Subject: Wire-free robotic lawn mower, tender for 5,000 a year

Hello,

We buy grounds equipment by open tender for municipalities: parks, school grounds and housing estates. We need 5,000 wire-free robotic lawn mowers a year. Boundary wire doesn't survive where the turf is dug up so often. The mower must find its place by satellite, with our correction service over 4G, and watch for people and things ahead.

One machine should keep 10,000 m² cut, every spot twice a week, in 12 daylight hours a day. It runs 5.8 hours on a charge at a mean draw of 60 W, from a 25.2 V battery. The cut is at least 220 mm wide and is set remotely from 25 to 55 mm high. Slopes reach 45%.

Children and strangers come close, so EN 50636-2-107 applies. The blades stay at least 120 mm inside the flanks. They stop within 2 s when someone presses stop or lifts the machine, however it is held. It must notice a touch from any direction, and must not start without the caretaker's key.

It lives outdoors and is hosed down: IP45. It weighs at most 18 kg and fits on a half pallet, within 800 × 600 × 400 mm. Caretakers change blades and battery with hand tools.

The charging docks are already bought. Their tongue enters the mower from the front, 50 mm wide and 12 mm thick, with its top 174 ± 1 mm above the ground, and ends 100 mm behind the mower's foremost point. On top lie two contact strips, 14 mm wide at 18 mm centres. They charge at 5 A.

We expect a maker with the usual shop and suppliers of the garden machinery trade: machining, sheet metal, welding, castings and forgings, plastics and rubber, tube and wire work, printed prototypes, coating, electronics assembly and catalogue parts.

Kind regards,
Grounds Equipment Purchasing

**Design reasoning**

**What the lawn asks of the machine**

1. **Area.** A 260 mm cut at 34 m/min covers 8.8 m²/min. I allow 20% for overlap and turning, which leaves 424 m²/h. A 12-hour day holds 5.8 h of mowing, 3 h of charging (14 Ah at 5 A) and 3.2 h more, so about 3,800 m². 10,000 m² then takes 2.6 days; twice a week allows 3.5.

2. **Slope.** At the 18 kg limit, a 45% slope pulls back with 72 N, and 10% rolling drag adds 16 N. On 248 mm wheels that is 88 N × 0.124 m = 11 N m in all.

3. **Shock.** For a kerb I take half of the mower's own weight on one wheel, five times over: 72 × 5 = 360 N.

**Where wheels, blades and battery go**

4. **Two driven rear wheels that also steer, two casters ahead.** One driven wheel with a steered axle would need all 11 N m from one motor. Two share it at 5.5 N m each, within a bought 42 mm gearmotor rated at 6 and good for 15 at its peak.

5. **A 260 mm cut between the axles.** A 360 mm cut would still keep 120 mm to flanks 600 mm apart while the shell is at rest. But the area needs only about 195 mm (260 × 2.62 / 3.5), and a disc of the same thickness and speed would hold 3.7 times the energy to be stopped ((180 / 130)⁴). With a blade radius of 130 mm, the casters also swing clear by more than 30 mm.

6. **Battery over the rear axle.** The motors lie on the axle line with 116 mm between their ends, and the 86 mm wide pack stands there. In the front bay nearly all of its 20 N would load the casters and not the driven tyres. 25.2 V × 14 Ah = 353 Wh, which lasts 5.9 h at 60 W.

**Cutting without a hard blade**

7. **Six small blades on a disc.** At 2,400 rpm the disc holds about 47 J (½ × 0.0015 kg m² × 251²). A rigid bar would put all of that into a root or a shoe. A 3 g blade on a pivot swings back. The 0.4 N m motor drives the disc directly, through a keyed aluminium hub.

8. **Pivot nuts with six-sided shanks.** They can't turn in the plastic disc, and their screws tighten on steel. A caretaker changes a blade with one key.

9. **Electric cutting height, 20 to 65 mm.** A stepper turns a Tr8 × 2 screw. Its thread rises at about 5°, under the friction angle, so it holds without current. The motor's cup slides on two 8 mm rods. Only the left sleeve guides (8.1 mm bore); the right one (8.4 mm) just stops rotation, so the pair can't bind on a small error of spacing. The guiding sleeve's 0.1 mm of play over 42 mm tips the far blade by about 0.5 mm. A rubber bellows seals the moving cup to the chassis.

**Noticing a touch and a lift**

10. **A floating shell.** Switches behind a front bumper would miss the flanks. Instead, the whole shell stands on four rubber-topped posts and gives 10 mm back, 6 mm forward, 3 mm sideways and 8 mm up. Two magnets in the hood move over two three-axis sensors under the sealed lid, so nothing passes through the wall.

11. **Falling casters.** A tilt sensor can't tell a lift from a 24° slope, and misses a level lift. Each caster stem therefore drops 10 mm when the ground is gone, and its switch trips at 5. Both must fall, so one hole in the lawn doesn't stop the mower. The stems are bent 10 mm stainless bar: 360 N × 46 mm / 98 mm³ is about 170 MPa at the top of the leg under a load from below.

12. **One large stop key.** It pivots on arms that reach 58 mm ahead of it, so every point of its top goes down. Two Hall boards read it. Either one, or both casters, clears a latch that opens the drive relay without the controller. A magnetic key under the console cover is the caretaker's key.

**Keeping the hose out**

13. **One sealed tub and lid** instead of a sealed box for each device. The halves meet at z 204 on a 4 mm sponge cord in a 2.85 mm groove, squeezed 29% by 17 screws. Hatches, console and camera sit on 2 mm sponge, with stops that leave 1.3 mm. Each wheel shaft has a lip seal outside its bearing. The posts' seats lie outside the tub and drain.

14. **Antennas under plastic only.** They hang below the lid. The camera and its lamps look out of the nose, above the dock's tongue. Two leaf contacts meet the tongue.

**Leads that survive opening the lid**

15. The wheel and disc motors' leads run through P-clips on the floor, with a loop for the cutter's travel. The tub's leads also hang in loops in the front bay, long enough to be plugged with the lid 150 mm up.

**Making 5,000 a year**

- **Shell, hood, bumper, guard, tail frame:** moulded PP, which gives under knocks.
- **Chassis halves, hatches, handle:** moulded PP-GF30, stiff enough to keep the seals pressed. The tub leans 2.5° for release; slides form the motor collars.
- **Disc, motor cup, height tower, motor flanges:** moulded PA6-GF30. The flanges' bearing and seal seats are bored in one pass.
- **Trims, console, keys:** ASA, for the sun. **Console cover, lamp lens:** PC.
- **Tyres:** TPE moulded over the wheels. **Bellows, post stems, keymat:** pressed rubber.
- **Metal:** die-cast camera housing, sintered wheel hubs, turned disc hub and caster collars, stamped blades and contacts, headed plungers and pivot nuts.
- **Bought:** motors, pack, bearings, seals, antennas, receiver, camera module, magnets, screws.

**Assembly**

1. Fit bushes, charging block and wheel drives to the tub. In each drive the bearing lines up the gearbox before its screws are tightened, and the seal goes in last.
2. Add bellows, rods and the cutting unit with its tower.
3. Build the lid aside with boards, console and camera; plug it in and screw it down.
4. Insert the pack from below and close the hatches.
5. Add posts, handle, tail, casters, wheels, guard and disc.
6. Draw the posts' rubber heads through the shell, then screw the hood on from below.

For service, four screws free the battery hatch and one frees each blade.

**Check against the brief**

- **10,000 m² twice a week:** met on paper, 2.6 days a pass; overlap to be tested.
- **5.8 h at 60 W, 25.2 V:** met with a new pack at 5.9 h. There is no reserve for ageing, and steep ground draws more than 60 W. This stays open: the pack needs more capacity, or the buyer must say whether a new pack counts.
- **Cut width and height:** met, 260 mm (at least 220) and 20 to 65 mm (25 to 55).
- **45% slope:** torque met, 4.5 N m a wheel at 14.7 kg against 6 rated; grip on wet grass to be tested, once the driven tyres' load is worked out nose up and nose down.
- **Kerb shock:** missed by the casters. From ahead, 360 N × 89 mm / 98 mm³ is 327 MPa at the lower bush, where welded 304 yields at about 210. Before release the rod must grow to at least 12 mm (189 MPa). Wheel drives to be tested. The tyre's middle lies 38 mm outside the 6801 wheel bearing, so the shaft levers on it; its load must first be worked out from the gearbox's bearing spacing, against a static rating of about 1 kN.
- **Blades 120 mm inside the flanks:** met, about 137 mm with the shell pushed in 3 mm.
- **Stop within 2 s:** to be tested. Braking at 0.4 N m takes 0.0015 × 251 / 0.4 = 0.9 s.
- **Lift, however held:** missed. Raised by the tail handle alone, the mower tips on its bumper, and I estimate that the casters trip only at 20°. Raised by one wheel, it can leave one caster on the ground, and the latch waits for both. This is the weakest point: the blades may go on turning. Before release, one fallen caster or a raised corner, felt by a distance sensor that faces the ground there, must stop the blades, whatever the mower is held by, and clear the latch as well if it lasts. A hole then halts the blades too, and strands the mower if it stays in it; how often that happens has to be tested, and so has every hold.
- **Touch from any direction:** missed at the rear below about 217 mm, where the wheels and the fixed tail frame stand clear of the shell: a touch there shows at most in the wheel motors' current. Elsewhere to be tested. Before release, the tail frame must hang on the shell and cover the wheels from behind and beside, so that a touch there moves the magnets too; its room around tyres and handle has to be worked out. The model below has neither this change nor the one for lifting yet: its tail frame is still fixed, and its lift stop still waits for both casters.
- **Caretaker's key:** met; without it the drive relay stays open.
- **EN 50636-2-107, IP45:** to be tested.
- **Mass and size:** met, 14.7 kg (at most 18) and 713 × 542 × 332 mm (800 × 600 × 400).
- **Satellite position, 4G and watching ahead:** equipment fitted; performance to be tested.
- **Dock:** height and reach met; aim not shown, since a leaf more than 4 mm off centre touches both strips and the notch leaves the tongue about 10 mm a side. Guides must be added there. The leaves touch 86 mm behind the foremost point, the tongue ends at 100. For the 5 A charge, the dock's voltage must be asked of the buyer. The leaves hang to 171.7 mm and their stops lie at 175.5 mm, either side of the tongue's 173 to 175.
- **Blades and battery by hand tools:** met, one screw a blade and four for the hatch.
- **5,000 a year:** not shown; tool and assembly times have to be worked out.

design.py (build123d, millimetres) builds the pieces and their assembly, and ends with product, the parts list, where each made piece names the folder of its shop programs. Its other words: bodies: what moves as one, the first standing still; joins: how the copies of a body hold; joints: a tree, each at 0 in the pose drawn; after: joints that move first; lifted: off the floor for this move; stops: copies that meet at the end of a range; couples: gears, screws, belts and cables; rolls: how it runs on the floor; springs: their two ends; cables: drawn only; order: each copy with the way it comes from, and how far; show: about six seconds of the product at work; comes_out: pulls right out; along: threaded on before the wire is fixed; bends: pressed aside as the other moves; yearly: how many are made in a year; spec: the ratings, loads, sizes and flows of such a product; drives: what moves each axis; tools: tool points with their payload; unit: two parts of one bought reducer or screw. Part 1 of 4:

FILE: design.py
"""Wire-free robotic lawn mower. The nose points to -y, the rear axle lies over the origin."""

import functools
import math

from build123d import *


# ---------------------------------------------------------------- axes
AXLE_Z = 124  # drive wheels, 248 over the lugs
SPINDLE_Y = -200
CUT_D, CUT_LOW, CUT_HIGH = 260, 20, 65
CUT_Z = 50  # the cutting height as drawn
CASTER_X, CASTER_Y, CASTER_TRAIL, CASTER_R = 158, -381, 26, 50
CASTER_DROP = 10  # how far a caster falls when the mower is lifted
SHELL_LIFT, SHELL_BUMP, SHELL_SWAY = 8, (-6, 10), 3  # up, along and across
SIDES = (1, -1)
DRAFT, GRIP = 1, 5.6  # degrees on bosses, ribs and collars; the straight length of a moulded seat
ROOT, RIB_ROOT = 1.5, 0.8  # radii in the inside corners of stiff mouldings: between walls, and at ribs and low steps

# ---------------------------------------------------------------- shell, hood, trims, bumper
SHELL_WALL, SKIN = 3.5, 3  # walls of shell and hood
SKIRT_Z = 61
DECK_Z, DECK_RISE = 280, 0.055  # the shell's top, under the hood: height over the axle, and slope
# One row a station, from the nose round the left side to the tail. Each row climbs the wall: hem (x, y), top of the
# skirt, foot and top of the shoulder, foot and crease of the upper wall (x, y, z), edge of the deck (x, y).
# A row of four has a plain wall between the foot and the deck.
SHELL_ROWS = [
    [(0, -546), (0, -544, 107), (0, -529, 117), (0, -522, 183), (0, -508, 208), (0, -505, 242), (0, -498)],
    [(70, -544), (70, -542, 107), (68, -526, 117), (66, -518, 182), (64, -505, 207), (63, -502, 241), (61, -495)],
    [(135, -538), (134, -536, 107), (131, -520, 118), (127, -509, 178), (121, -494, 200), (118, -491, 230), (110, -482)],
    [(191, -524), (190, -522, 110), (182, -505, 120), (174, -492, 173), (163, -477, 190), (160, -473, 208), (136, -463)],
    [(233, -498), (231, -496, 112), (217, -482, 122), (205, -468, 169), (188, -457, 181), (184, -454, 195), (150, -444)],
    [(255, -466), (253, -465, 112), (237, -454, 122), (222, -443, 167), (202, -436, 177), (198, -433, 192), (160, -423)],
    [(264, -422), (262, -422, 112), (245, -416, 123), (230, -410, 165), (209, -404, 174), (204, -403, 191), (171, -395)],
    [(267, -372), (265, -372, 112), (248, -368, 124), (233, -366, 164), (212, -364, 172), (206, -364, 191), (180, -360)],
    [(268, -324), (266, -322, 112), (250, -317, 125), (235, -326, 164), (213, -329, 171), (203, -329, 191), (186, -329)],
    [(269, -292), (266, -292, 112), (200, -287, 150), (199, -291, 162), (198, -294, 174), (196, -294, 194), (189, -294)],
    [(270, -242), (266, -242, 114), (198, -242, 151), (189, -242)],
    [(271, -187), (265, -187, 117), (198, -188, 153), (189, -188)],
    [(271, -155), (263, -155, 128), (197, -166, 165), (189, -166)],
    [(271, -128), (261, -131, 155), (194, -143, 199), (189, -143)],
    [(271, -106), (257, -109, 192), (192, -120, 231), (188, -120)],
    [(271, -83), (253, -85, 222), (192, -99, 247), (184, -99)],
    [(270, -55), (250, -56, 240), (200, -67, 261), (178, -67)],
    [(269, -23), (248, -23, 248), (210, -32, 270), (180, -32)],
    [(267, 15), (246, 15, 248), (213, 10, 275), (183, 10)],
    [(266, 62), (246, 60, 248), (212, 55, 276), (183, 50)],
    [(256, 106), (238, 98, 248), (205, 88, 276), (177, 77)],
    [(218, 132), (207, 125, 248), (184, 112, 276), (162, 93)],
    [(164, 154), (160, 148, 248), (145, 133, 276), (130, 104)],
    [(81, 165), (80, 159, 248), (75, 143, 276), (68, 112)],
    [(0, 167), (0, 161, 248), (0, 145, 276), (0, 114)],
]
SHELL_BLENDS = (0, 4, 4, 6, 3, 2, 0)  # how far each crease is rounded
ARCH = [(-600, SKIRT_Z), (-87, SKIRT_Z, 12), (-54, 176, 65), (-6, 217, 65), (220, 219)]  # the lower edge: y, z, radius
NOSE_GAP = [(-76, 300), (-72, 226, 10), (-59, 214, 10), (-47, 147, 13), (47, 147, 13), (59, 214, 10), (72, 226, 10), (76, 300)]  # x, z, radius
NOSE_LIP = ((-512, 142), (-490, 256))  # y and z of the rear edge of the lip round that opening
DECK_GAP = [(0, -560), (60, -560), (60, -484, 4), (84, -468, 20), (118, -420, 20), (140, -330, 60), (150, -150, 40), (172, -80, 30), (172, 40, 15), (135, 84, 20), (0, 84)]
# Hood stations: a point past the lower edge and the corner that the flank bellies toward (x, y, z); the crease, the rim
# of the well and its foot (x, y).
HOOD_ROWS = [
    [(0, -608, 218), (0, -598, 248), (0, -560), (0, -299), (0, -247)],
    [(75, -588, 203), (66, -581, 246), (42, -548), (30, -297), (22, -246)],
    [(158, -533, 190), (146, -533, 248), (82, -520), (58, -289), (41, -242)],
    [(203, -478, 173), (199, -483, 241), (114, -468), (79, -276), (54, -234)],
    [(219, -424, 164), (217, -427, 245), (136, -417), (93, -259), (62, -222)],
    [(222, -350, 163), (224, -350, 253), (154, -346), (101, -234), (66, -204)],
    [(225, -275, 198), (225, -275, 265), (165, -275), (105, -195), (67, -174)],
    [(226, -187, 238), (219, -187, 280), (168, -187), (106, -145), (67, -134)],
    [(225, -91, 258), (214, -91, 293), (166, -91), (105, -80), (67, -80)],
    [(222, 0, 267), (209, 0, 298), (160, -5), (103, -20), (67, -25)],
    [(218, 56, 268), (202, 52, 299), (154, 42), (100, 15), (66, 8)],
    [(207, 96, 268), (192, 86, 299), (146, 66), (94, 38), (63, 28)],
    [(185, 122, 268), (171, 109, 299), (131, 79), (82, 53), (56, 40)],
    [(146, 139, 268), (134, 127, 299), (104, 86), (62, 60), (43, 45)],
    [(76, 149, 268), (70, 137, 299), (56, 91), (32, 63), (22, 47)],
    [(0, 151, 268), (0, 139, 299), (0, 92), (0, 64), (0, 48)],
]
CROWN = [(-570, 275, 9), (-524, 283, 9), (-455, 296, 9), (-378, 309, 7.5), (-299, 319, 6), (-190, 326, 4.5), (-90, 329, 3.5), (0, 330, 3), (100, 328, 3)]  # y, z, fall at x = 100
WELL_Z = 299
WELL_GAP, WELL_LIP = [(0, -244), (62, -244, 34), (62, 43, 18), (0, 43)], 286  # the lip stays clear of the console in a bump
HOOD_EDGE = [(-640, 300), (-532, 300), (-520, 276), (-491, 224, 150), (-448, 178, 30), (-330, 174), (-270, 257, 70), (-139, 272, 800), (-38, 277, 800), (220, 278)]  # y, z, radius
BROW = [(76, -501.5), (121, -492.5, 150), (172, -469), (173, -471.2), (121.6, -494.9, 152), (76, -504)]  # the wall under the brow, in plan
CHEEK, HEADER = (77.4, -502, -474), (-505, 271)  # the hood's walls beside the nose opening (x, from, to) and over it (y, z)
BROW_EDGE = [(60, 246), (122, 233, 120), (180, 198), (180, 150), (60, 150)]  # what is cut from its foot: x, z, radius
# Trim stations: its edge along the hood, its lower edge, and the foot of its flange on the panel (x, y, z).
TRIM_ROWS = [
    [(223, -328, 176), (211, -295, 176), (199, -295, 176)], [(222.5, -312, 198), (209, -281, 200), (195.5, -281, 200)],
    [(220.5, -295, 222), (206, -263, 220), (193.5, -263, 220)], [(217, -277, 242), (204, -252, 227), (193, -252, 227)],
    [(214.5, -257, 254), (203, -240, 232), (192.5, -240, 232)], [(214, -234, 260), (203, -215, 237), (192.5, -215, 237)],
    [(215.5, -187, 266), (204, -172, 241), (192, -172, 241)], [(216.5, -139, 271), (205, -133, 244), (192, -133, 244)],
    [(217.5, -100, 273), (207, -100, 248), (194, -100, 248)], [(218, -68, 275), (213, -68, 261), (203.5, -68, 261)],
    [(219, -39, 276), (218, -39, 269), (213.5, -39, 269)],
]
TRIM_WALL, TRIM_FLANGE = 3, 2.2
TRIM_SCREWS = [(-281, 219), (-217, 247), (-142, 255)]  # y, z
BUMPER_END = [(-363.5, 40), (-366, 75), (-378, 106, 12), (-600, 106)]  # y, z, radius
BUMPER_STEP = [(-216, 130), (-216, 106.5), (-203, 94, 6), (203, 94, 6), (216, 106.5), (216, 130)]  # x, z, radius
BUMPER_DECK, BUMPER_WIDE, BUMPER_WALL = 91, 17, 2.6
BUMPER_SCREWS = [(56, -530), (167, -516), (248, -432)]
SEAM = 0.6
HOOD_SCREWS = [(146, -424), (175, -250), (118, 97)]  # a driver reaches them past the chassis
SHELL_CLEATS, CLEAT_Z = [(89, -513, 5), (204, -468, 0)], 122  # ribs inside the nose: x, y, and the way they face
SHELL_STRIP = ((210, -381), (210, -330), 150)  # a rib beside each caster: its ends and its lower edge
SHELL_MAGNETS = [(0, -440), (85, 10)]  # in the hood, over the front and rear sensor boards
POSTS = [(114, -456, 35), (173, 74, 90)]  # x, y, and the way the cap's screws lie
SOCKET_Z, BELL_Z = 248, 218.5  # where a post's head snaps in, and the mouth of the bell round the post
MAGNET_Z, RING_MAGNET = 273.5, (4.5, 10, 5)  # its underside; bore, outside, height

# ---------------------------------------------------------------- screws in plastic, magnets
SCREW_D, SCREW_L, PILOT, CLEAR, BOSS = 3.9, 13, 3.1, 4.4, 7.6
SMALL_D, SMALL_L, SHORT_L, SMALL_PILOT, SMALL_CLEAR, SMALL_BOSS = 2.9, 13, 8, 2.3, 3.3, 5.8
MAGNET_D, MAGNET_H, MAGNET_SEAT = 10, 3, 10.15
GASKET, SQUEEZE = 2, 0.7  # closed-cell sponge; bosses reach through it and set the squeeze
GASKET_GAP = GASKET - SQUEEZE

# ---------------------------------------------------------------- chassis
WALL, TUB_DRAFT = 3.2, 2.5
BELLY_Z, FLOOR_Z, RIM_Z, LID_Z = 52, 112, 204, 268
PLATE_Z = RIM_Z - WALL  # underside of the outriggers and ears
TUB = [(107, -462, 55), (107, -250, 150), (125, -88, 25), (163, -62, 30), (163, 76, 42)]  # at the rim: x, y, radius
TUNNEL = [(260, -620), (260, 2), (45, -54, 150)]  # where the belly rises to the floor over the disc
TUNNEL_RUN = 35
FLANGE, FLANGE_H = 7, 5.4  # the rim
CORD, CORD_OUT, GROOVE_W, GROOVE_H = 4, 1.8, 4.8, 2.85  # the main seal
LID_SCREWS = [(66, -471.5), (118, -402), (118, -300), (125, -190), (150, -84), (174, -43), (173, 43), (108, 87)]
TAIL_SCREW = (0, 87)  # the lid's middle screw
OUTRIGGER = [(100, -425), (176, -396, 16), (176, -366, 16), (100, -318)]
OUTRIGGER_RIBS = [((100, -420), (153, -387)), ((100, -381), (150, -381)), ((100, -355), (151, -377)), ((100, -325), (154, -374))]
GUSSETS = (-404, -370, -346, -306)  # along y, under the rim
SOCKET_FOOT, SOCKET_D = 140, 18  # the tube that a caster's stem turns in
FRONT_EAR = [(70, -450), (92, -481, 6), (144, -445, 6), (105, -420)]
REAR_EAR = [(66, 70), (66, 100, 5), (112, 100, 2), (112, 91, 4), (124, 91, 4), (124, 100, 2), (189, 100, 8), (189, 50, 5), (150, 36)]
HANDLE_SCREW, FRAME_SCREW = (82, 92), (146, 92)
HANDLE_TIE, FRAME_TIE, TIE_Y, TIE_Z = 70.5, 99, 86.7, 120  # bosses on the rear wall, which take the pull when the mower is carried
HATCH_X, HATCH_Y, HATCH_T, HATCH_TAB = 58, (-47, 61), 3.6, (30, 65)  # the last: half width and end of the tab at its rear
HATCH_SCREWS = [(52, -31), (52, 46)]
HATCH_BAND, HATCH_EAR = 4, 6  # the gasket is a narrow band, which doesn't bow the hatch, with an ear round each screw
FRONT_HATCH_Y = -336  # the second hatch is the first, turned round
BAY_X, BAY_Y, BAY_TOP = 43.5, (-32.5, 46.5), 105  # the opening behind a hatch, and the walls that guide the pack
PACK = (86, 78, 168)
PAD_T = 6  # foam over the pack
DRUM_R, DRUM_TOP, DRUM_HOLE = 56, 146, 42  # the recess for the bellows
NOTCH_X, NOTCH_Y, NOTCH_Z = 36, -424, 194  # the recess for the charging contacts
STEP_X, STEP_Y, STEP_H, STEP_LEDGE = 64, (-450, -408), 6, (47, -402)
BLOCK_SCREW, STUD, STUD_RING, STUD_SEAT, THIN_NUT = (25, -449), (9, -434), 1.5, NOTCH_Z + WALL + 2, 2
BLOCK_X, BLOCK_Y, BLOCK_H = 33, (-476, -427), 10
BLOCK_WINDOW, BLOCK_GUARD = (-469, -460), 8.5  # room for the leaves' tips; the ribs that end their stroke
CONTACT_W, CONTACT_T, CONTACT_BEND = 14, 0.4, 3
CONTACT_RUNS, CONTACT_ANGLES = (10, 22, 6), (-30, 85)  # foot, ramp and tip, and the bends between them
HANDLE_X, HANDLE_Y, HANDLE_Z, GRIP_Y = 63, 128, 105, 106
TAIL = [(176, 70), (171, 160.5, 42), (0.01, 168, 1500)]
TAIL_LEVELS = [(66, -10), (74, -3), (110, 0), (118, -6), (148, -6), (155, 0), (208, 0), (216, -4)]  # z, and how far it stands out
TAIL_FRONT, TAIL_WALL = 104, 2.8
CLIPS, CLIP_Z, CLIP_REACH, CLIP_T, MOTOR_LEAD = [(84, -175), (-84, -175), (50, -266)], 128, 10.5, 1.2, 5  # P-clips for the motors' leads

# ---------------------------------------------------------------- wheel drives
NECK, NECK_X, NECK_END, NECK_SCREW = 66, 170, 192, 25.5  # side of the square collar, its seam, the flange's end, the screws' offset
MOTOR_D, MOTOR_L, MOTOR_PCD = 42, 112, 35  # size 42 planetary gearbox
SHAFT_D, SHAFT_AF, SHAFT_STEP = 12, 10, 189
SPIGOT_D, SPIGOT_L, O_RING = 45.8, 5, 2
WHEEL_X, TYRE_W, TYRE_R, RIM_R, RIM_T = 194, 40, 113, 107.5, 3.3  # the wheel's inner face, and its sections
HUB_AF, HUB_L, HUB_NOSE, WHEEL_WASHER = 26, 21, 16, (6.6, 22, 2)
LUG_SETS, LUG_L, LUG_W, LUG_SLANT, LUG_TIP = 7, 26, 4.5, 30, 19  # the last: the straight lugs' length at their tips
COVER_R, COVER_SEAT, COVER_WALL = 103.1, 30, 2.4
COVER_DOME = (44.5, 40)  # height at the middle and at the edge
DISH = [(0, 39), (68, 29), (83, 42), (87, 50)]  # radius, height
TONGUE = [(-32, -24, 20), (110, -55), (110, 55), (-32, 24, 20)]
TONGUE_PANEL = [(-14, -14, 6), (68, -24, 9), (68, 24, 9), (-14, 14, 6)]
DISH_RIBS = 64

# ---------------------------------------------------------------- casters
ROD_D, ROD_BEND, ROD_LEG, ROD_OVER = 10, 12, 38, 112  # the leg beside the wheel, and the height at which it crosses
CASTER_W, CASTER_WALL, CASTER_SCREW, CASTER_GROOVES = 46, 2.8, 32, 16
CASTER_BEARING, CASTER_SPACER = (10, 22, 6), (13, 1, 18)  # a 6900; outside, wall and length of the tube between two
BUSH = (12, 10, 18, 1)  # its seat, length, flange and its thickness
BUSH_TIGHT, BUSH_PLAY = 0.2, 0.5  # free: over its seat, and round the stem, which must still fall through it when it is pressed in
DROP_SWITCH, DROP_SWITCH_X, DROP_SCREW = (14, 28, 5), 142.5, (140.5, 9.5)  # the Hall switch beside a stem's magnet
GROMMET_AT, GROMMET_D, SWITCH_LEAD = (90, -285), 6, 3  # where its lead enters the lid
GROMMET_WAIST, GROMMET_BORE, GROMMET_GROOVE = 6.7, 2.8, 3  # free: it is squeezed between hole and lead, and grips the wall
END_WASHER = (4.3, 12, 1)  # ISO 7093 M4

# ---------------------------------------------------------------- cutting unit
DISC_D, DISC_T, CLAMP_D, CLAMP_T, CLAMP_HOLE, HUB_PCD = 212, 3.5, 45, 2, 4.5, 28
BLADES, PIVOT_R, BLADE_W, BLADE_T, BLADE_HEEL, BLADE_HOLE, BLADE_ANGLE = 6, 94, 17, 0.6, 9, 7.3, 20
PIVOT_D, PIVOT_GAP, PIVOT_HEAD, PIVOT_H = 7, 1, 11, 3
PIVOT_FLATS, BLADE_WASHER = 6, (4.3, 9, 0.8)  # the nut's shank is keyed in the disc, and as long as that is thick
DISC_HUB = (44, 8, 20, 21, 17)  # flange diameter and height, boss diameter, whole height, spigot
HUB_SPIGOT_L, HUB_RECESS = 3, (13.5, 1.5)  # under the disc's top; diameter and floor of the recess for the end screw
HUB_KEY, KEY_SEAT, KEYWAY_W = (3, 14), (1.8, 1.4), 3.04  # parallel key DIN 6885 A 3 x 3 x 14; its depth in shaft and hub; the hub's slot, 3 D10
CUP_FLOOR, CUP_R, ARM_Z, ARM_TOP = CUT_Z + 26, 35.6, CUT_Z + 133, CUT_Z + 158
SPINDLE_D, SPINDLE_STEP, CUTTER_D, CUTTER_L, CUTTER_PCD, CUTTER_DOWEL = 10, 12, 57, 72, 40, (3, 17)  # the disc's motor
GUIDE_X, GUIDE_Y, GUIDE_D, GUIDE_L, SLEEVE_L = 36, -126, 8, 120, 42
GUIDE_ROOM = 0.8  # over each rod's end, so that the tower always seats on its feet
ARM_RIBS = [((24, -181), (34, -132)), ((11, -167), (15, -112))]  # from the cup to the sleeves and past the nut
SLEEVE_BORES = (8.1, 8.4)  # the left sleeve guides; the right one only keeps the carrier from turning
MOTOR_RING = (48, 1.5)  # O-ring under the disc's motor
STOP_GAP = 0.3  # the carrier meets its stops so far past the ends of its travel
HOME_Y, HOME_Z = -107, 132  # the sensor that finds the lowest cut
TOWER_FOOT, TOWER_TOP, TOWER_X, TOWER_Y, TOWER_SCREWS = 128, 228, 51, (-154, -94), [(62, -142), (62, -120)]
TOWER_LEAN = 3.5  # of its open side, on which the mould's halves shut
STEPPER, STEPPER_L, STEPPER_PITCH, LEAD, LEAD_L, NUT_PCD = 42.3, 34, 31, 2, 100, 16  # NEMA 17 with a Tr8 screw
FOLDS, FOLD_R, BELLOWS_WALL = 5, (41, 49), 1.4
BELLOWS_RING, RING_Z = (38.6, 3.2), 144.4  # radius and wire of the ring that spreads the bellows' top
WIDE_TIE, SLIM_TIE = (4.8, 1.3, (8, 7.9, 5.6)), (2.5, 1, (5, 4.7, 3.6))  # cable ties: width, thickness, head
RETAINER_D, RETAINER_BORE, RETAINER_T, RETAINER_EYE = 77, 24, 1, 8
GUARD = [(146, -30), (175, -205, 150), (140, -274, 90), (62, -333, 45), (57, -400)]
GUARD_Z, GUARD_TOP, GUARD_SLOPE, GUARD_WALL, GUARD_END, GUARD_HOLE = 55, 88.6, 12, 2.6, -370, 108
GUARD_SCREWS, GUARD_RIBS = [(73, -103), (75, -280)], (15, 43)

# ---------------------------------------------------------------- shell posts
SEAT_Z, SEAT_D, CAP_SCREW, CAP_T = 184, 20, 17, 3
DRAIN_D, DRAIN_GROOVE = 4, (5, 1)  # the hole in each seat's floor; width and depth of the groove that leads to it under the plunger
PLUNGER_D, PLUNGER_HEAD, PLUNGER_L, PLUNGER_GROOVE = 10, (18, 3), 40, (8.6, 29.5, 32.5)
STEM_FOOT, STEM_R, STEM_NECK, STEM_TAIL, SOCKET_WALL = 211, 7.6, 11, 13, 2.5
POST_SPRING = (17, 1)  # outside, wire

# ---------------------------------------------------------------- console, camera, boards
CONSOLE = [(54, -230, 28), (54, 33, 12)]
CONSOLE_Z, CONSOLE_TOP, CONSOLE_WALL = LID_Z + GASKET_GAP, 296, 2.8
CONSOLE_SCREWS, RAIN_PINS = [(43, -185), (43, -28)], [(-43.5, -212), (-46, -204)]  # a drop bridges the pins' heads
COVER_ROWS = [(-214, 35, 306), (-190, 45, 311), (-150, 50, 316), (-100, 52, 320), (-55, 52, 322), (-7, 51, 322)]  # y, half width, top
LID_HINGE, LID_OPEN, KNUCKLE_X, KNUCKLE_D, CATCH_Y = (-223, 301), 155, 20, 8, -40  # opened, the cover lies on the hood
KEY_Y, KEY_X, KEY_TOP, KEY_WALL = (-4, 34), (54, 49.5, 45), 332, 2.4  # KEY_X: half width at foot, shoulder and top
KEY_HINGE, KEY_HEEL, KEY_ARM, KEY_PRESS = (-62, 304), -84, (33.2, 36.8), 6  # two arms reach forward under the cover
KEY_MAGNET, KEY_MAGNET_Z, KEY_SPRING = (22, 8), 306.5, (10, 0.8, 8)  # the last: outside, wire, y
SAFETY_Y, SAFETY_D, SAFETY_H, SAFETY_GRIP, SAFETY_SEAT = -147, 15, 7, 15, 5  # the key without which the mower is dead
PIN_D, PIN_L = 3, 10
KEYPAD_Y, KEYPAD_Z, KEYPAD = -105, 286, (70, 96)
KEYPAD_HOLES = [(30, 16), (16, 39)]  # two screws close to each side of the keymat, so that the board keeps its rim squeezed
KEYS, KEY_D, KEY_SWITCH_H = [(12, -20), (12, 0), (12, 20)], 11, 5
CAMERA_Y, CAMERA_BACK, CAMERA_WALL = -517, -475, 2.2
CAMERA_FACE, CAMERA_FLANGE = (34, 205, 257), (46, 204, 264)  # half width, bottom, top
CAMERA_SHOULDER, CAMERA_EYE = (45, 240, 247, 254.5, 7), (30, 238.5, 4.5)  # half width, foot, bottom, top, set-back; the round boss beside the panes
PANE_GAP, PANE_GLUE = 0.6, 0.3  # beside and under each pane
CAMERA_SCREWS = [(40.5, 210), (40.5, 258)]
LENS_Z, WINDOW, LAMP_Z, LAMP, PANE_T = 222, (56, 26), 244.5, (48, 11), 1.5
LED_X = (-14.5, 0, 14.5)
MODULE_Y, MODULE_SCREW, LAMP_Y, LAMP_SCREW, LAMP_BOARD = -497, 15, -508, 26.5, (60, 14)
BOARD_T = 1.6
MAIN_Y, MAIN_Z, MAIN_BOARD, MAIN_HOLES = -362, 253, (190, 124), [(89, -56), (89, 56), (0, 56), (0, -56)]
FUSE_AT, FUSE_PEG = (-68.5, 0), 2.4  # the fuse holder on the main board, and its peg
HALL_BOARD, HALL_HOLE, HALL_PLUG, STANDOFF = (34, 22), 13, (-9.5, 7), 5.5
ANTENNA_AT, RECEIVER_AT, SOUNDER_AT, UNIT_EAR = (0, -268), (-100, -10), (100, -35), 34
MODEM_ANTENNA_AT, MODEM_ANTENNA, COAX_PITCH = (RECEIVER_AT[0], 48), (58, 26), 16  # behind the modem, clear of its case and of the pack
VENT_AT, VENT_D, VENT_RING = SOUNDER_AT, 12, 1.5  # the sounder is heard through the vent's membrane
PLUGS = {  # where each lead meets the main board, in the board's coordinates
    "battery": (-86, 2), "charge": (-86, -30), "left wheel": (-72.5, 53), "disc": (-14.5, 53), "right wheel": (57.5, 53), "height": (28, 55),
    "home": (89, 36), "rear sensor": (89, 23), "stop A": (89, 10), "stop B": (89, -2), "right caster": (89, -14), "keypad": (89, -35),
    "left caster": (73, -56), "front sensor": (58, -56), "camera": (42, -56), "lamp": (26, -56), "rain": (13, -56), "receiver": (-12, -56), "sounder": (-25, -56)}

# ---------------------------------------------------------------- drawing aids
def lean(height, degrees=DRAFT):
    return abs(height) * math.tan(math.radians(degrees))


def both(points):
    """The places on the left and their mirror images."""
    return [(s * p[0], *p[1:]) for p in points for s in SIDES]


def paired(solids):
    """The solids on the left and their mirror images."""
    return [solid for left in solids for solid in (left, left.mirror(Plane.YZ))]


def whole(half):
    """A symmetric outline from the corners of its left half; ends on the centre line drop out."""
    half = [p for p in half if p[0]]
    return half + [(-p[0], *p[1:]) for p in reversed(half)]


def oblong(x0, x1, y0, y1, r=0):
    return [(x0, y0, r), (x1, y0, r), (x1, y1, r), (x0, y1, r)]


def outline(corners, grow=0.0, z=0.0):
    """A closed wire through corners (x, y, radius), moved outward by grow."""
    spots = [Vector(c[0], c[1], z) for c in corners]
    hand = math.copysign(1, sum(a.cross(b).Z for a, b in zip(spots, spots[1:] + spots[:1])))
    runs = []
    for k, spot in enumerate(spots):
        before, after = (spot - spots[k - 1]).normalized(), (spots[(k + 1) % len(spots)] - spot).normalized()
        turn = math.atan2(before.cross(after).Z, before.dot(after))
        spot += Vector(before.Y + after.Y, -before.X - after.X) * (hand * grow / (1 + before.dot(after)))
        radius = corners[k][2] if len(corners[k]) > 2 else 0
        if radius:
            radius = max(radius + grow * hand * math.copysign(1, turn), 0.3)
            back = radius * math.tan(abs(turn) / 2)
            runs.append([spot - before * back, spot + (after - before).normalized() * (radius / math.cos(turn / 2) - radius), spot + after * back])
        else:
            runs.append([spot])
    edges = []
    for run, following in zip(runs, runs[1:] + runs[:1]):
        edges += [Edge.make_three_point_arc(*run)] if len(run) > 1 else []
        edges += [Edge.make_line(run[-1], following[0])] if (run[-1] - following[0]).length > 1e-6 else []
    return Wire(edges)


def tapered(corners, *levels, on=Plane.XY):
    """A solid through that outline at levels (height, grow)."""
    return Solid.make_loft([on * outline(corners, grow, z) for z, grow in levels], ruled=True)


def slab(corners, z0, z1, grow=0.0, on=Plane.XY):
    return Solid.extrude(Face(on * outline(corners, grow, z0)), on.z_dir * (z1 - z0))


def drafted(corners, root, tip, grow=0.0, degrees=DRAFT, on=Plane.XY):
    """The outline at height root, narrowing toward height tip."""
    return tapered(corners, (root, grow), (tip, grow - lean(tip - root, degrees)), on=on)


def block(x0, x1, y0, y1, z0, z1):
    return Solid.make_box(abs(x1 - x0), abs(y1 - y0), abs(z1 - z0), Plane((min(x0, x1), min(y0, y1), min(z0, z1))))


def turned(profile, x=0.0, y=0.0, on=Plane.XY):
    """A solid of revolution about z through (x, y); profile: corners (radius, z, rounding)."""
    return (on.location * Pos(x, y)) * Solid.revolve(Face(Plane.XZ * outline(profile)), 360, Axis.Z)


def rod(d, z0, z1, x=0.0, y=0.0, on=Plane.XY):
    return (on.location * Pos(x, y, min(z0, z1))) * Solid.make_cylinder(d / 2, abs(z1 - z0))


def peg(d, root, tip, x=0.0, y=0.0, degrees=DRAFT, on=Plane.XY):
    """A drafted boss or core pin, d across at its tip."""
    return turned([(0, root), (d / 2 + lean(tip - root, degrees), root), (d / 2, tip), (0, tip)], x, y, on)


def rib(a, b, root, tip, thick=1.8, on=Plane.XY):
    """A drafted rib from a to b, thick at its free edge."""
    across = Vector(a[1] - b[1], b[0] - a[0]).normalized() * (thick / 2)
    corners = [(p[0] + s * across.X, p[1] + s * across.Y) for p, s in ((a, 1), (a, -1), (b, -1), (b, 1))]
    return tapered(corners, (root, lean(tip - root, 0.6)), (tip, 0), on=on)


def inside_corners(body, longer=0.0):
    """The edges, longer than that, at which two faces meet in a sharp inside corner."""
    sides = {}
    for face in body.faces():
        for edge in face.edges().filter_by(lambda e: e.length > longer):
            sides.setdefault(edge, []).append((edge, face.normal_at(edge @ 0.5)))
    return ShapeList(edge for (edge, one), (_, other) in (pair for pair in sides.values() if len(pair) == 2) if one.cross(other).dot(edge % 0.5) < -0.5)


def level(edges, *heights):
    """Those of the edges that lie at one of these heights."""
    return edges.filter_by(lambda e: any(abs(e.center().Z - z) < 0.01 for z in heights))


def rounded(*solids, radius=ROOT, longer=0.0):
    """Solids made one, with a radius where they meet."""
    with BuildPart() as joined:
        add(solids)
        fillet(inside_corners(joined, longer), radius)
    return joined.part


def ring_of(count, radius, start=0.0):
    return [(radius * math.cos(a), radius * math.sin(a)) for a in (math.radians(start + 360 * k / count) for k in range(count))]


SIDE_VIEW = Plane.YZ  # sketches in y and z, heights along x
FRONT_VIEW = Plane.XZ  # sketches in x and z, heights along -y


def glide(knots, rows, t):
    """The row at t, on smooth curves through the given rows that never overshoot them."""
    k = max(0, min(sum(t >= knot for knot in knots) - 1, len(knots) - 2))

    def slope(i, j):
        spans = [(knots[n + 1] - knots[n], (rows[n + 1][j] - rows[n][j]) / (knots[n + 1] - knots[n])) for n in (i - 1, i) if 0 <= n < len(knots) - 1]
        (h, p), (g, q) = spans[0], spans[-1]
        return 3 * (h + g) / ((2 * g + h) / p + (g + 2 * h) / q) if p * q > 0 else 0

    h = knots[k + 1] - knots[k]
    u = (t - knots[k]) / h
    return [(1 + 2 * u) * (1 - u) ** 2 * a + u * (1 - u) ** 2 * h * slope(k, j) + u * u * (3 - 2 * u) * b + u * u * (u - 1) * h * slope(k + 1, j) for j, (a, b) in enumerate(zip(rows[k], rows[k + 1]))]


def stations(rows, between, round_trip=True):
    """Rows of points, filled in with further rows, and how far along each lies. A round trip meets its mirror image smoothly."""
    rows = [[Vector(p) for p in row] for row in rows]
    if round_trip:
        rows = [[Vector(-p.X, p.Y, p.Z) for p in rows[1]], *rows, [Vector(-p.X, p.Y, p.Z) for p in rows[-2]]]
    knots = [0.0]
    for a, b in zip(rows, rows[1:]):
        knots.append(knots[-1] + sum((q - p).length for p, q in zip(a, b)) / len(a))
    own = knots[1:-1] if round_trip else knots
    runs = [a + (b - a) * k / between for a, b in zip(own, own[1:]) for k in range(between)] + own[-1:]
    flat = [glide(knots, [[c for p in row for c in p] for row in rows], t) for t in runs]
    return runs, [[Vector(*row[k:k + 3]) for k in range(0, len(row), 3)] for row in flat]


def sunk(net, wall):
    """The net of points a wall's thickness further in, mitred at its creases."""
    wide = [[Vector(-p.X, p.Y, p.Z) for p in net[1]], *net, [Vector(-p.X, p.Y, p.Z) for p in net[-2]]]
    inner = []
    for before, row, after in zip(wide, net, wide[2:]):
        inner.append([])
        for k, p in enumerate(row):
            along = (after[k] - p).normalized() + (p - before[k]).normalized()
            normals = [along.cross(row[n + 1] - row[n]).normalized() for n in (k - 1, k) if 0 <= n < len(row) - 1]
            inner[-1].append(p - (normals[0] + normals[-1]) * (wall / (1 + normals[0].dot(normals[-1]))))
    return inner


def sculpted(runs, net, blends):
    """The solid inside a net of stations and its mirror image, with flat ends. blends: how far each crease is rounded, 0 where the wall runs on smoothly."""
    rings, cuts = [], [0]
    for k, blend in enumerate(blends):
        if not blend:
            rings.append([row[k] for row in net])
            continue
        arcs = []
        for row in net:
            back, on = row[k - 1] - row[k], row[k + 1] - row[k]
            size = 1 / (blend ** -4 + (0.42 * back.length) ** -4 + (0.42 * on.length) ** -4) ** 0.25
            back, on = back.normalized() * size, on.normalized() * size
            arcs.append((row[k] + back, row[k] + (back + on) / 4, row[k] + on))
        cuts += [len(rings), len(rings) + 2]
        rings += zip(*arcs)
    cuts.append(len(rings) - 1)
    faces, ends = [], []
    for s in SIDES:
        curves = [Edge.make_spline([(s * p.X, p.Y, p.Z) for p in ring], [(s * ring[1].X / (runs[1] - runs[0]), 0, 0), (-s * ring[-2].X / (runs[-1] - runs[-2]), 0, 0)], parameters=runs, scale=False) for ring in rings]
        faces += [Shell.make_loft([Wire([c]) for c in curves[a:b + 1]], ruled=b - a == 1).face() for a, b in zip(cuts, cuts[1:])]
        ends.append((curves[0], curves[-1]))
    return Solid(Shell(faces + [Face(Wire(pair)) for pair in zip(*ends)])).fix()


def pilot(d, mouth, end, x=0.0, y=0.0, on=Plane.XY):
    """The cored hole for a thread-forming screw, d across at its mouth."""
    return peg(d - 2 * lean(end - mouth, 0.6), mouth, end, x, y, 0.6, on)


def seat(d, mouth, floor, x=0.0, y=0.0):
    """A seat with a lead-in. It is straight where it grips."""
    way, deep = math.copysign(1, floor - mouth), abs(floor - mouth) - 0.4
    r = d / 2 + lean(max(deep - GRIP, 0), 0.6)
    return turned([(0, mouth), (r + 0.4, mouth), (r, mouth + 0.4 * way), *([(d / 2, floor - GRIP * way)] if deep > GRIP + 0.01 else []), (d / 2, floor), (0, floor)], x, y)


def hexagon(flats):
    return ring_of(6, flats / math.sqrt(3))


def centred(wide, high, r=0, x=0.0, y=0.0):
    return oblong(x - wide / 2, x + wide / 2, y - high / 2, y + high / 2, r)


def spots(x, y):
    return [(x, y), (-x, y), (-x, -y), (x, -y)]


def beside(x, y, angle, reach):
    """Two places on a line through (x, y)."""
    return [(x + dx, y + dy) for dx, dy in ring_of(2, reach, angle)]

# ---------------------------------------------------------------- shell, hood, trims, bumper
def deck_z(y):
    return DECK_Z + DECK_RISE * y


def crown_z(x, y):
    top, fall = glide([row[0] for row in CROWN], [row[1:] for row in CROWN], y)
    return top - fall * (x / 100) ** 2


@functools.cache
def shell_net():
    rows = []
    for hem, *creases, edge in SHELL_ROWS:
        foot, edge = Vector(creases[-1]), Vector(*edge, deck_z(edge[1]))
        rows.append([(*hem, SKIRT_Z - 6), *creases, *(foot + (edge - foot) * (k / 4) for k in (1, 2, 3) if len(creases) == 2), edge])
    return stations(rows, 2)


@functools.cache
def shell_body(wall=0.0):
    runs, net = shell_net()
    net = sunk(net, wall)
    for row in net:
        row[0] += (row[1] - row[0]) * ((SKIRT_Z - 6 - wall - row[0].Z) / (row[1].Z - row[0].Z))
        row[-1] = Vector(row[-1].X, row[-1].Y, deck_z(row[-1].Y) - wall)
        for k in (4, 3, 2):
            if row[k + 1].Z > row[k + 2].Z - 0.4:
                row[k + 1] = Vector(row[k + 1].X, row[k + 1].Y, row[k + 2].Z - 0.4)
    return sculpted(runs, net, SHELL_BLENDS)


@functools.cache
def hood_body(wall=0.0):
    runs, rows = stations(HOOD_ROWS, 2)
    net = []
    for low, belly, crease, rim, foot in rows:
        top = [Vector(p.X, p.Y, crown_z(p.X, p.Y)) for p in (crease + (rim - crease) * (k / 3) for k in range(4))]
        flank = [low * (1 - u) ** 2 + belly * (2 * u * (1 - u)) + top[0] * u * u for u in (0, 0.25, 0.5, 0.75)]
        net.append([*flank, *top, Vector(foot.X, foot.Y, WELL_Z)])
    net = sunk(net, wall)
    for row in net:
        row[-1] += (row[-2] - row[-1]) * ((WELL_Z - wall - row[-1].Z) / (row[-2].Z - row[-1].Z))
        row.insert(0, Vector(row[0].X * 1.02, row[0].Y + 0.02 * (row[0].Y - SPINDLE_Y), 140 - wall))
    return sculpted(runs, net, (0, 1, 0, 0, 0, 2.5, 0, 0, 2.5, 0))


def hood_z(x, y):
    return max(point.Z for point, _ in hood_body().find_intersection_points(Axis((x, y, 0), (0, 0, 1))))


@functools.cache
def trim_seats():
    """The flats inside the left panel that the trim's screws bear on."""
    return [(round(max(p.X for p, _ in shell_body(SHELL_WALL).find_intersection_points(Axis((0, y, z + 6), (1, 0, 0)))), 1), y, z) for y, z in TRIM_SCREWS]


def under(edge, lift=0.0):
    """All that lies below an edge drawn in the side view."""
    return slab([*edge, (edge[-1][0], 0), (edge[0][0], 0)], -400, 400, lift, SIDE_VIEW)


def hem(*levels):
    """The solid inside the front of the shell's hem, through levels (z, inset)."""
    runs, net = shell_net()
    count = sum(row[0].Y < -300 for row in net)
    line = [row[0] for row in net[:count + 1]]
    line = [Vector(-p.X, p.Y, p.Z) for p in line[:0:-1]] + line
    inward = [Vector(a.Y - b.Y, b.X - a.X).normalized() for a, b in zip(line, line[2:])]
    along = [runs[0] - t for t in runs[count - 1:0:-1]] + [t - runs[0] for t in runs[:count]]
    wires = []
    for z, inset in levels:
        points = [Vector(p.X, p.Y, z) + way * inset for p, way in zip(line[1:], inward)]
        wires.append(Wire([Edge.make_spline(points, parameters=along), Edge.make_line(points[-1], points[0])]))
    return Solid.make_loft(wires, ruled=True)


def bumper_room(grow):
    """Where the bumper takes the place of the skirt."""
    return slab([*BUMPER_END, (-600, 40)], -400, 400, grow, SIDE_VIEW) - slab(BUMPER_STEP, 300, 620, -grow, FRONT_VIEW)


def nose_gap(grow):
    """The opening for the camera and the dock's tongue, as far back as its lip."""
    (y0, z0), (y1, z1) = NOSE_LIP
    ahead = slab([(-600, z0 - 20), (y0 - (y1 - y0) * 20 / (z1 - z0), z0 - 20), (y1 + (y1 - y0) * 60 / (z1 - z0), z1 + 60), (-600, z1 + 60)], -100, 100, on=SIDE_VIEW)
    return slab(NOSE_GAP, 450, 590, grow, FRONT_VIEW) & ahead


def deck_gap(grow=0.0, past=1.0):
    deck = Plane((0, 0, DECK_Z), (1, 0, 0), (0, -DECK_RISE, 1))
    return slab(whole(DECK_GAP), 230, 420, grow) & slab(oblong(-300, 300, -600, 200), -SHELL_WALL - past, 200, on=deck)


def bell(x, y):
    """The room round a post. Its wall meets the rubber over the steel plunger, which ends the shell's float in every direction."""
    return oblong(x - STEM_R - SHELL_SWAY, x + STEM_R + SHELL_SWAY, y - STEM_R - SHELL_BUMP[1], y + STEM_R - SHELL_BUMP[0], STEM_R + SHELL_SWAY - 0.4)


def shell_ribs():
    """The ribs that hang inside the left half of the nose."""
    cleat = [rib((-7, 0), (7, 0), 185, CLEAT_Z, 1.3), *(rib((x, 0), (x, -14), 185, CLEAT_Z + 1, 1.3) for x in (-5.5, 0, 5.5))]
    return [rib(*SHELL_STRIP[:2], 185, SHELL_STRIP[2], 2), *(Pos(x, y) * Rot(0, 0, turn) * cleat[0].fuse(*cleat[1:]) for x, y, turn in SHELL_CLEATS)]


@functools.cache
def make_lower_shell():
    sockets, hood_screws, bumper_screws = both(POSTS), both(HOOD_SCREWS), both(BUMPER_SCREWS)
    cups = [tapered(bell(x, y), (BELL_Z, SOCKET_WALL), (300, SOCKET_WALL + lean(300 - BELL_Z, 0.6))) for x, y, _ in sockets]
    ribs = [part for left in shell_ribs() for part in (left, left.mirror(Plane.YZ))]
    bosses = [peg(BOSS, 160, BUMPER_DECK, x, y, 0.6) for x, y in bumper_screws]
    seats = [peg(15, deck_z(y) + 2, deck_z(y) - SHELL_WALL - 0.5, x, y) for x, y in hood_screws]
    pads = [block(s * x, s * (x + 6), y - 5, y + 5, z - 5, z + 10) for x, y, z in trim_seats() for s in SIDES]
    lead_in = [(0, SOCKET_Z - 1), (STEM_NECK / 2 + 2, SOCKET_Z - 1), (STEM_NECK / 2, SOCKET_Z + 1), (STEM_NECK / 2, SOCKET_Z + 3), (0, SOCKET_Z + 3)]
    holes = [tapered(bell(x, y), (SOCKET_Z + SOCKET_WALL, -0.6), (300, 0.6)).fuse(drafted(bell(x, y), BELL_Z - 1, SOCKET_Z, degrees=0.6), turned(lead_in, x, y)) for x, y, _ in sockets]
    holes += [peg(10, 300, deck_z(y) - 1, x, y) + rod(CLEAR, deck_z(y) - 5, 300, x, y) for x, y in hood_screws]
    holes += [pilot(PILOT, BUMPER_DECK, BUMPER_DECK + 21, x, y) for x, y in bumper_screws]
    holes += [rod(SMALL_CLEAR, s * 180, s * 205, y, z, SIDE_VIEW) for y, z in TRIM_SCREWS for s in SIDES]
    with BuildPart() as shell:
        add(shell_body())
        add(shell_body(SHELL_WALL).cut(nose_gap(SHELL_WALL), *cups, *bosses, *seats, *pads, *ribs), mode=Mode.SUBTRACT)
        add([under(ARCH), bumper_room(SEAM) - hem((BUMPER_DECK - 5, 8), (130, 8)), nose_gap(0), deck_gap(), *holes], mode=Mode.SUBTRACT)
    return shell.part

@functools.cache
def make_hood():
    screws = both(HOOD_SCREWS)
    bosses = [peg(BOSS, 340, deck_z(y) - 1, x, y, 0.6) for x, y in screws]
    magnet_top = MAGNET_Z + RING_MAGNET[2]
    bosses += [peg(BOSS, 340, magnet_top, x, y, 0.6) for x, y in SHELL_MAGNETS]
    holes = [pilot(PILOT, deck_z(y) - 1, hood_z(x, y) - SKIN - 1.5, x, y) for x, y in screws]
    holes += [pilot(PILOT, magnet_top, hood_z(x, y) - SKIN - 2.5, x, y) for x, y in SHELL_MAGNETS]
    brow = (drafted(BROW, 290, 190, 0.55, 0.5) & hood_body(SKIN / 2)) - slab(BROW_EDGE, 440, 540, on=FRONT_VIEW)
    x, ahead, behind = CHEEK
    cheek = rib((x, ahead), (x, behind), 300, deck_z(behind) + 0.6, 2) & hood_body(SKIN / 2)
    brows = [brow, brow.mirror(Plane.YZ), cheek, cheek.mirror(Plane.YZ), rib((-x - 1, HEADER[0]), (x + 1, HEADER[0]), 300, HEADER[1], 2.2) & hood_body(SKIN / 2)]
    with BuildPart() as hood:
        add(hood_body())
        add(hood_body(SKIN).cut(*bosses), mode=Mode.SUBTRACT)
        add(under(HOOD_EDGE), mode=Mode.SUBTRACT)
        add([*brows, drafted(whole(WELL_GAP), WELL_Z - 1, WELL_LIP, SKIN, 0.6)])
        add([drafted(whole(WELL_GAP), WELL_LIP - 1, WELL_Z + 4, degrees=0.6), *holes], mode=Mode.SUBTRACT)
    return hood.part


def trim_stations():
    """At each station: the edge along the hood, the lower edge, the flange's foot, and a step of 1 across the band."""
    runs, net = stations(TRIM_ROWS, 3, round_trip=False)
    return runs, [(a, b, foot, (b - a) / math.hypot(b.Y - a.Y, b.Z - a.Z)) for a, b, foot in net]


def swept(runs, sections):
    """The solid whose edges run smoothly through the corners of flat sections."""
    curves = [Wire([Edge.make_spline(list(points), parameters=runs)]) for points in zip(*sections)]
    faces = [Shell.make_loft([a, b], ruled=True).face() for a, b in zip(curves, curves[1:] + curves[:1])]
    return Solid(Shell(faces + [Face(Wire.make_polygon(sections[end])) for end in (0, -1)])).fix()


@functools.cache
def make_left_trim():
    (runs, rows), back = trim_stations(), Vector(-TRIM_WALL, 0, 0)
    behind = swept(runs, [(a + back / 3, b + back / 3, b + back * 12, a + back * 12) for a, b, _, _ in rows])
    with BuildPart() as trim:
        add(swept(runs, [(a, b, foot + Vector(0, step.Y, step.Z) * 0.3, foot + Vector(0, step.Y, step.Z) * (0.3 - TRIM_FLANGE), b - step * TRIM_FLANGE + back, a + back) for a, b, foot, step in rows]))
        fillet(inside_corners(trim), ROOT)
        for x, y, z in trim_seats():
            face = max(point.X for point, _ in behind.find_intersection_points(Axis((0, y, z), (1, 0, 0))))
            add((peg(SMALL_BOSS, 225, x, y, z, 0.6, SIDE_VIEW) & behind) - shell_body())
            add(pilot(SMALL_PILOT, x, round(face) - TRIM_WALL, y, z, SIDE_VIEW), mode=Mode.SUBTRACT)
    return trim.part


def make_right_trim():
    return mirror(make_left_trim(), Plane.YZ)


@functools.cache
def make_bumper():
    inner, screws = BUMPER_WIDE, both(BUMPER_SCREWS)
    line = [row[0] for row in shell_net()[1]]
    with BuildPart() as channel:
        add(hem((SKIRT_Z - 1, BUMPER_WALL), (BUMPER_DECK - BUMPER_WALL, BUMPER_WALL + 1)))
        add(hem((SKIRT_Z - 2, inner - 1.8), (BUMPER_DECK, inner - 2.2)), mode=Mode.SUBTRACT)
        add(slab([*BUMPER_END, (-600, 40)], -400, 400, -BUMPER_WALL, SIDE_VIEW), mode=Mode.INTERSECT)
        for a, b in (line[k:k + 2] for k in (0, 2, 3, 4, 6, 7, 8, 9)):
            a, way = (a + b) / 2, Vector(a.Y - b.Y, b.X - a.X).normalized() * (inner + 2)
            add([rib((s * a.X, a.Y), (s * (a.X + way.X), a.Y + way.Y), BUMPER_DECK, SKIRT_Z + 3, 1.4) for s in SIDES], mode=Mode.SUBTRACT)
    with BuildPart() as bumper:
        add(hem((SKIRT_Z, 0), (BUMPER_END[2][1] + 1, 1.6)))
        add(hem((SKIRT_Z - 1, inner), (BUMPER_DECK + 1, inner + 0.4)), mode=Mode.SUBTRACT)
        add(hem((BUMPER_DECK, 4.2), (BUMPER_DECK + 20, 3.8)), mode=Mode.SUBTRACT)
        add(bumper_room(0), mode=Mode.INTERSECT)
        add(channel.part, mode=Mode.SUBTRACT)
        add([peg(13, BUMPER_DECK, SKIRT_Z, x, y, 0.6) for x, y in screws])
        add([peg(8.4, SKIRT_Z - 1, BUMPER_DECK - 3, x, y, 0.6) + rod(CLEAR, SKIRT_Z, BUMPER_DECK + 1, x, y) for x, y in screws], mode=Mode.SUBTRACT)
    return bumper.part

# ---------------------------------------------------------------- chassis
POST_PLACES = [(s * x, y, s * angle) for x, y, angle in POSTS for s in SIDES]
LID_PLACES = [*both(LID_SCREWS), TAIL_SCREW]
HATCH_PLACES = [Pos(0, 0, BELLY_Z), Pos(0, FRONT_HATCH_Y, FLOOR_Z) * Rot(0, 0, 180)]
HATCH_EDGE = whole([(HATCH_X, HATCH_Y[0], 14), (HATCH_X, HATCH_Y[1], 14), (HATCH_TAB[0] + 5, HATCH_Y[1], 5), (*HATCH_TAB, 5)])
BAY = oblong(-BAY_X, BAY_X, *BAY_Y, 5)
RECESS = HATCH_T + GASKET_GAP
TIES = [s * x for x in (HANDLE_TIE, FRAME_TIE) for s in SIDES]
CLIP_SCREWS = [(x + math.copysign(CLIP_REACH, x), y) for x, y in CLIPS]
ROOF_Z = LID_Z - WALL
PACK_Z = BELLY_Z + HATCH_T
SLEEVE_Z = ARM_TOP - SLEEVE_L
LOW_STOP, HIGH_STOP = SLEEVE_Z + CUT_LOW - CUT_Z - STOP_GAP, ARM_TOP + CUT_HIGH - CUT_Z + STOP_GAP


def tunnel(z0, z1, grow=0.0):
    return tapered(whole(TUNNEL), *((z, grow - TUNNEL_RUN * (z - BELLY_Z) / (FLOOR_Z - BELLY_Z)) for z in (z0, z1)))


@functools.cache
def tub_body(wall=0.0):
    with BuildPart() as body:
        add(tapered(whole(TUB), *((z, -wall - (RIM_Z - z) * lean(1, TUB_DRAFT)) for z in (RIM_Z + wall, BELLY_Z + wall))))
        add(tunnel(BELLY_Z - 10, FLOOR_Z + wall, wall * math.hypot(1, TUNNEL_RUN / (FLOOR_Z - BELLY_Z))), mode=Mode.SUBTRACT)
        fillet(body.faces().sort_by(Axis.Z)[0].edges(), 7 - wall)
        fillet(inside_corners(body), ROOT + wall)
        if wall:
            fillet(level(body.edges(), FLOOR_Z + wall).filter_by(lambda e: e.center().Y < GUIDE_Y), ROOT)
    return body.part


def ear(edge, x, y, d, foot, degrees=DRAFT):
    """A plate on the rim, and the tube that hangs from it."""
    return rounded(drafted(edge, RIM_Z, PLATE_Z, degrees=2), peg(d + 3 * ROOT, RIM_Z, PLATE_Z, x, y, 2), peg(d, RIM_Z, foot, x, y, degrees), longer=30)


def neck():
    """The left collar for a motor flange."""
    square, corners = centred(NECK, NECK, 9, 0, AXLE_Z), [centred(16, 16, BOSS / 2, y, AXLE_Z + z) for y, z in spots(NECK_SCREW + 4.1, NECK_SCREW + 4.1)]
    hollow = tapered(square, (149, -3), (NECK_X + 1, -2.6), on=SIDE_VIEW).cut(*(tapered(boss, (148, 0.25), (NECK_X + 2, 0), on=SIDE_VIEW) for boss in corners))
    tube = peg(SPIGOT_D + 5, 150, NECK_X - 0.8 * O_RING, 0, AXLE_Z, on=SIDE_VIEW)
    return (tapered(square, (150, 0.3), (NECK_X, 0), on=SIDE_VIEW) - hollow) + tube


def neck_bore():
    return turned([(0, 150), (MOTOR_D / 2 + 0.8, 150), (MOTOR_D / 2 + 1, 163), (SPIGOT_D / 2 + 0.1, 163), (SPIGOT_D / 2 + 0.15, NECK_X), (0, NECK_X)], 0, AXLE_Z, SIDE_VIEW)


def drain(x, y):
    """Lets the rain out of a post's seat."""
    wide, deep = DRAIN_GROOVE
    return drafted(centred(wide, SEAT_D - 0.6, 2, x, y), SEAT_Z + 2, SEAT_Z - deep) + peg(DRAIN_D, SEAT_Z, SEAT_Z - 4, x, y)


@functools.cache
def make_lower_chassis():
    notch, step = oblong(-NOTCH_X, NOTCH_X, -480, NOTCH_Y, 4), whole([(STEP_X, STEP_Y[0], 6), (STEP_X, STEP_Y[1], 6), (STEP_LEDGE[0] + 4, STEP_Y[1], 1), (*STEP_LEDGE, 4)])
    casters, floor = both([(CASTER_X, CASTER_Y)]), FLOOR_Z + WALL
    cap_screws = [p for post in POST_PLACES for p in beside(*post, CAP_SCREW)]
    ribs = [rib(a, b, RIM_Z, SOCKET_FOOT + 2, 1.4) for a, b in OUTRIGGER_RIBS] + [rib((TUB[0][0] - 6, y), (TUB[0][0] + FLANGE - 1, y), RIM_Z - 1, SOCKET_FOOT - 16, 1.3) for y in GUSSETS]
    ears = [ear(OUTRIGGER, CASTER_X, CASTER_Y, SOCKET_D, SOCKET_FOOT, 0.6), *(ear(edge, x, y, SEAT_D + 5, SEAT_Z - 3) for edge, (x, y, _) in zip((FRONT_EAR, REAR_EAR), POSTS))]
    left_holes = [neck_bore(), *(pilot(PILOT, NECK_X, NECK_X - 10.8, y, AXLE_Z + z, SIDE_VIEW) for y, z in spots(NECK_SCREW, NECK_SCREW))]
    hatch_seat = rounded(drafted(HATCH_EDGE, WALL - 1, RECESS + WALL, WALL), slab(HATCH_EDGE, WALL - 1, WALL, WALL + 0.9), radius=RIB_ROOT)
    bosses = [place * peg(BOSS, RECESS, RECESS + 14, x, y) for place in HATCH_PLACES for x, y in both(HATCH_SCREWS)]
    bosses += [peg(BOSS, FLOOR_Z, FLOOR_Z + 14, x, y) for x, y in both(GUARD_SCREWS)] + [peg(BOSS, FLOOR_Z, TOWER_FOOT, x, y) for x, y in both(TOWER_SCREWS)]
    bosses += [peg(SMALL_BOSS, FLOOR_Z, HOME_Z, s * HALL_HOLE, HOME_Y) for s in SIDES] + [peg(BOSS, FLOOR_Z, CLIP_Z, x, y) for x, y in CLIP_SCREWS]
    bosses += [peg(BOSS, NOTCH_Z, NOTCH_Z + 14, x, y) for x, y in both([BLOCK_SCREW])] + [peg(10, NOTCH_Z, STUD_SEAT, x, y) for x, y in both([STUD])]
    with BuildPart() as tub:
        add(rounded(tub_body(), *paired(ribs), radius=RIB_ROOT, longer=30))
        add([rounded(tub_body(), drafted(whole(TUB), RIM_Z, RIM_Z - FLANGE_H, FLANGE, 2)), *paired(ears)])
        fillet(inside_corners(tub, 28).filter_by(lambda e: e.center().Y < GUSSETS[-1] and abs(e.center().X) > TUB[0][0] + FLANGE), RIB_ROOT)  # the outriggers' ribs
        add([*paired([neck()]), drafted(step, FLOOR_Z + 1, FLOOR_Z - STEP_H)])
        fillet(inside_corners(tub, 40).filter_by(lambda e: e.center().Z < RIM_Z - 2 * FLANGE_H), ROOT)
        # the room, and the walls that stand in it: the notch, the drum, the guide rods' seats, the pack's guide, the hatches' seats
        add((tub_body(WALL) + drafted(step, floor + 1, floor - STEP_H, -WALL)) - drafted(notch, FLOOR_Z - STEP_H, NOTCH_Z + WALL, WALL), mode=Mode.SUBTRACT)
        add([peg(2 * DRUM_R, FLOOR_Z, DRUM_TOP, 0, SPINDLE_Y), *(peg(GUIDE_D + 5, FLOOR_Z, LOW_STOP, s * GUIDE_X, GUIDE_Y) for s in SIDES)])
        fillet(inside_corners(tub).filter_by(lambda e: abs(e.center().X) < STEP_X and e.center().Z < RIM_Z - FLANGE_H), ROOT)
        add([rounded(HATCH_PLACES[0] * hatch_seat, drafted(BAY, BELLY_Z + WALL, BAY_TOP, 2.8, 0.6)) & tub_body(), HATCH_PLACES[1] * hatch_seat])
        add(rounded(tub.part & block(-HATCH_TAB[0] - 2, HATCH_TAB[0] + 2, HATCH_Y[1], 100, BELLY_Z + RECESS + 2, BELLY_Z + RECESS + 2 * WALL)))  # where the seat's tab meets the rear wall
        # recesses from below
        add([peg(2 * (DRUM_R - WALL), FLOOR_Z - 1, DRUM_TOP - WALL, 0, SPINDLE_Y), drafted(notch, FLOOR_Z - STEP_H - 1, NOTCH_Z)], mode=Mode.SUBTRACT)
        fillet(level(inside_corners(tub), DRUM_TOP - WALL, NOTCH_Z), ROOT)
        add([place * drafted(HATCH_EDGE, -1, RECESS, 0.6) for place in HATCH_PLACES], mode=Mode.SUBTRACT)
        add([tapered(BAY, (BELLY_Z, 0.6), (BAY_TOP + 1, 0)), HATCH_PLACES[1] * drafted(BAY, 0, 10, 0.5), rod(2 * DRUM_HOLE, FLOOR_Z, DRUM_TOP + 1, 0, SPINDLE_Y)], mode=Mode.SUBTRACT)
        # screw bosses: in the room, round the rim, on the rear wall
        add(bosses)
        fillet(level(inside_corners(tub, 25), floor, NOTCH_Z + WALL).filter_by(GeomType.CIRCLE).filter_by(lambda e: e.is_closed), RIB_ROOT)
        add([peg(13, RIM_Z, PLATE_Z, x, y, 2) + peg(BOSS, RIM_Z, RIM_Z - 14, x, y) for x, y in LID_PLACES] + [peg(BOSS, RIM_Z, RIM_Z - 14, x, y) for x, y in cap_screws])
        add([peg(BOSS, RIM_Z - 1, PLATE_Z + 14, x, y) for x, y in both([HANDLE_SCREW, FRAME_SCREW])] + [peg(BOSS, -70, -TIE_Y, x, TIE_Z, on=FRONT_VIEW) for x in TIES])
        # groove for the cord seal
        add(drafted(whole(TUB), RIM_Z + 1, RIM_Z - GROOVE_H, CORD_OUT + GROOVE_W / 2) - slab(whole(TUB), RIM_Z - 9, RIM_Z + 2, CORD_OUT - GROOVE_W / 2), mode=Mode.SUBTRACT)
        # seats: the stems' bushes, post plungers, guide rods
        add([seat(BUSH[0], RIM_Z, RIM_Z - BUSH[1], x, y) + seat(BUSH[0], SOCKET_FOOT, SOCKET_FOOT + BUSH[1], x, y) + peg(ROD_D + 0.4, RIM_Z, SOCKET_FOOT, x, y, 0.6) for x, y in casters], mode=Mode.SUBTRACT)
        add([peg(SEAT_D, RIM_Z + 1, SEAT_Z, x, y) for x, y, _ in POST_PLACES] + [seat(GUIDE_D + 0.05, LOW_STOP, floor, s * GUIDE_X, GUIDE_Y) for s in SIDES], mode=Mode.SUBTRACT)
        fillet(level(inside_corners(tub), SEAT_Z), RIB_ROOT)
        add([drain(x, y) for x, y, _ in POST_PLACES], mode=Mode.SUBTRACT)
        # screw holes
        add(paired(left_holes), mode=Mode.SUBTRACT)
        holes = [pilot(PILOT, RIM_Z, RIM_Z - 12, x, y) for x, y in LID_PLACES + cap_screws] + [pilot(PILOT, PLATE_Z, PLATE_Z + 12, x, y) for x, y in both([HANDLE_SCREW, FRAME_SCREW])]
        holes += [place * pilot(PILOT, RECESS, RECESS + 12, x, y) for place in HATCH_PLACES for x, y in both(HATCH_SCREWS)]
        holes += [pilot(PILOT, FLOOR_Z, FLOOR_Z + 12, x, y) for x, y in both(GUARD_SCREWS)] + [pilot(PILOT, TOWER_FOOT, floor, x, y) for x, y in both(TOWER_SCREWS)]
        holes += [pilot(PILOT, CLIP_Z, floor, x, y) for x, y in CLIP_SCREWS] + [pilot(PILOT, -TIE_Y, 12.5 - TIE_Y, x, TIE_Z, FRONT_VIEW) for x in TIES]
        holes += [pilot(SMALL_PILOT, HOME_Z, floor + 1, s * HALL_HOLE, HOME_Y) for s in SIDES] + [pilot(PILOT, NOTCH_Z, NOTCH_Z + 12, x, y) for x, y in both([BLOCK_SCREW])]
        add(holes + [rod(4.2, NOTCH_Z, STUD_SEAT, x, y) + rod(4 + 1.6 * STUD_RING, NOTCH_Z, NOTCH_Z + 1.3 * STUD_RING, x, y) for x, y in both([STUD])], mode=Mode.SUBTRACT)  # with seats for the studs' O-rings
    return tub.part


UNIT_SCREWS = [p for at in (ANTENNA_AT, RECEIVER_AT, SOUNDER_AT, MODEM_ANTENNA_AT) for p in beside(*at, 0, UNIT_EAR)]
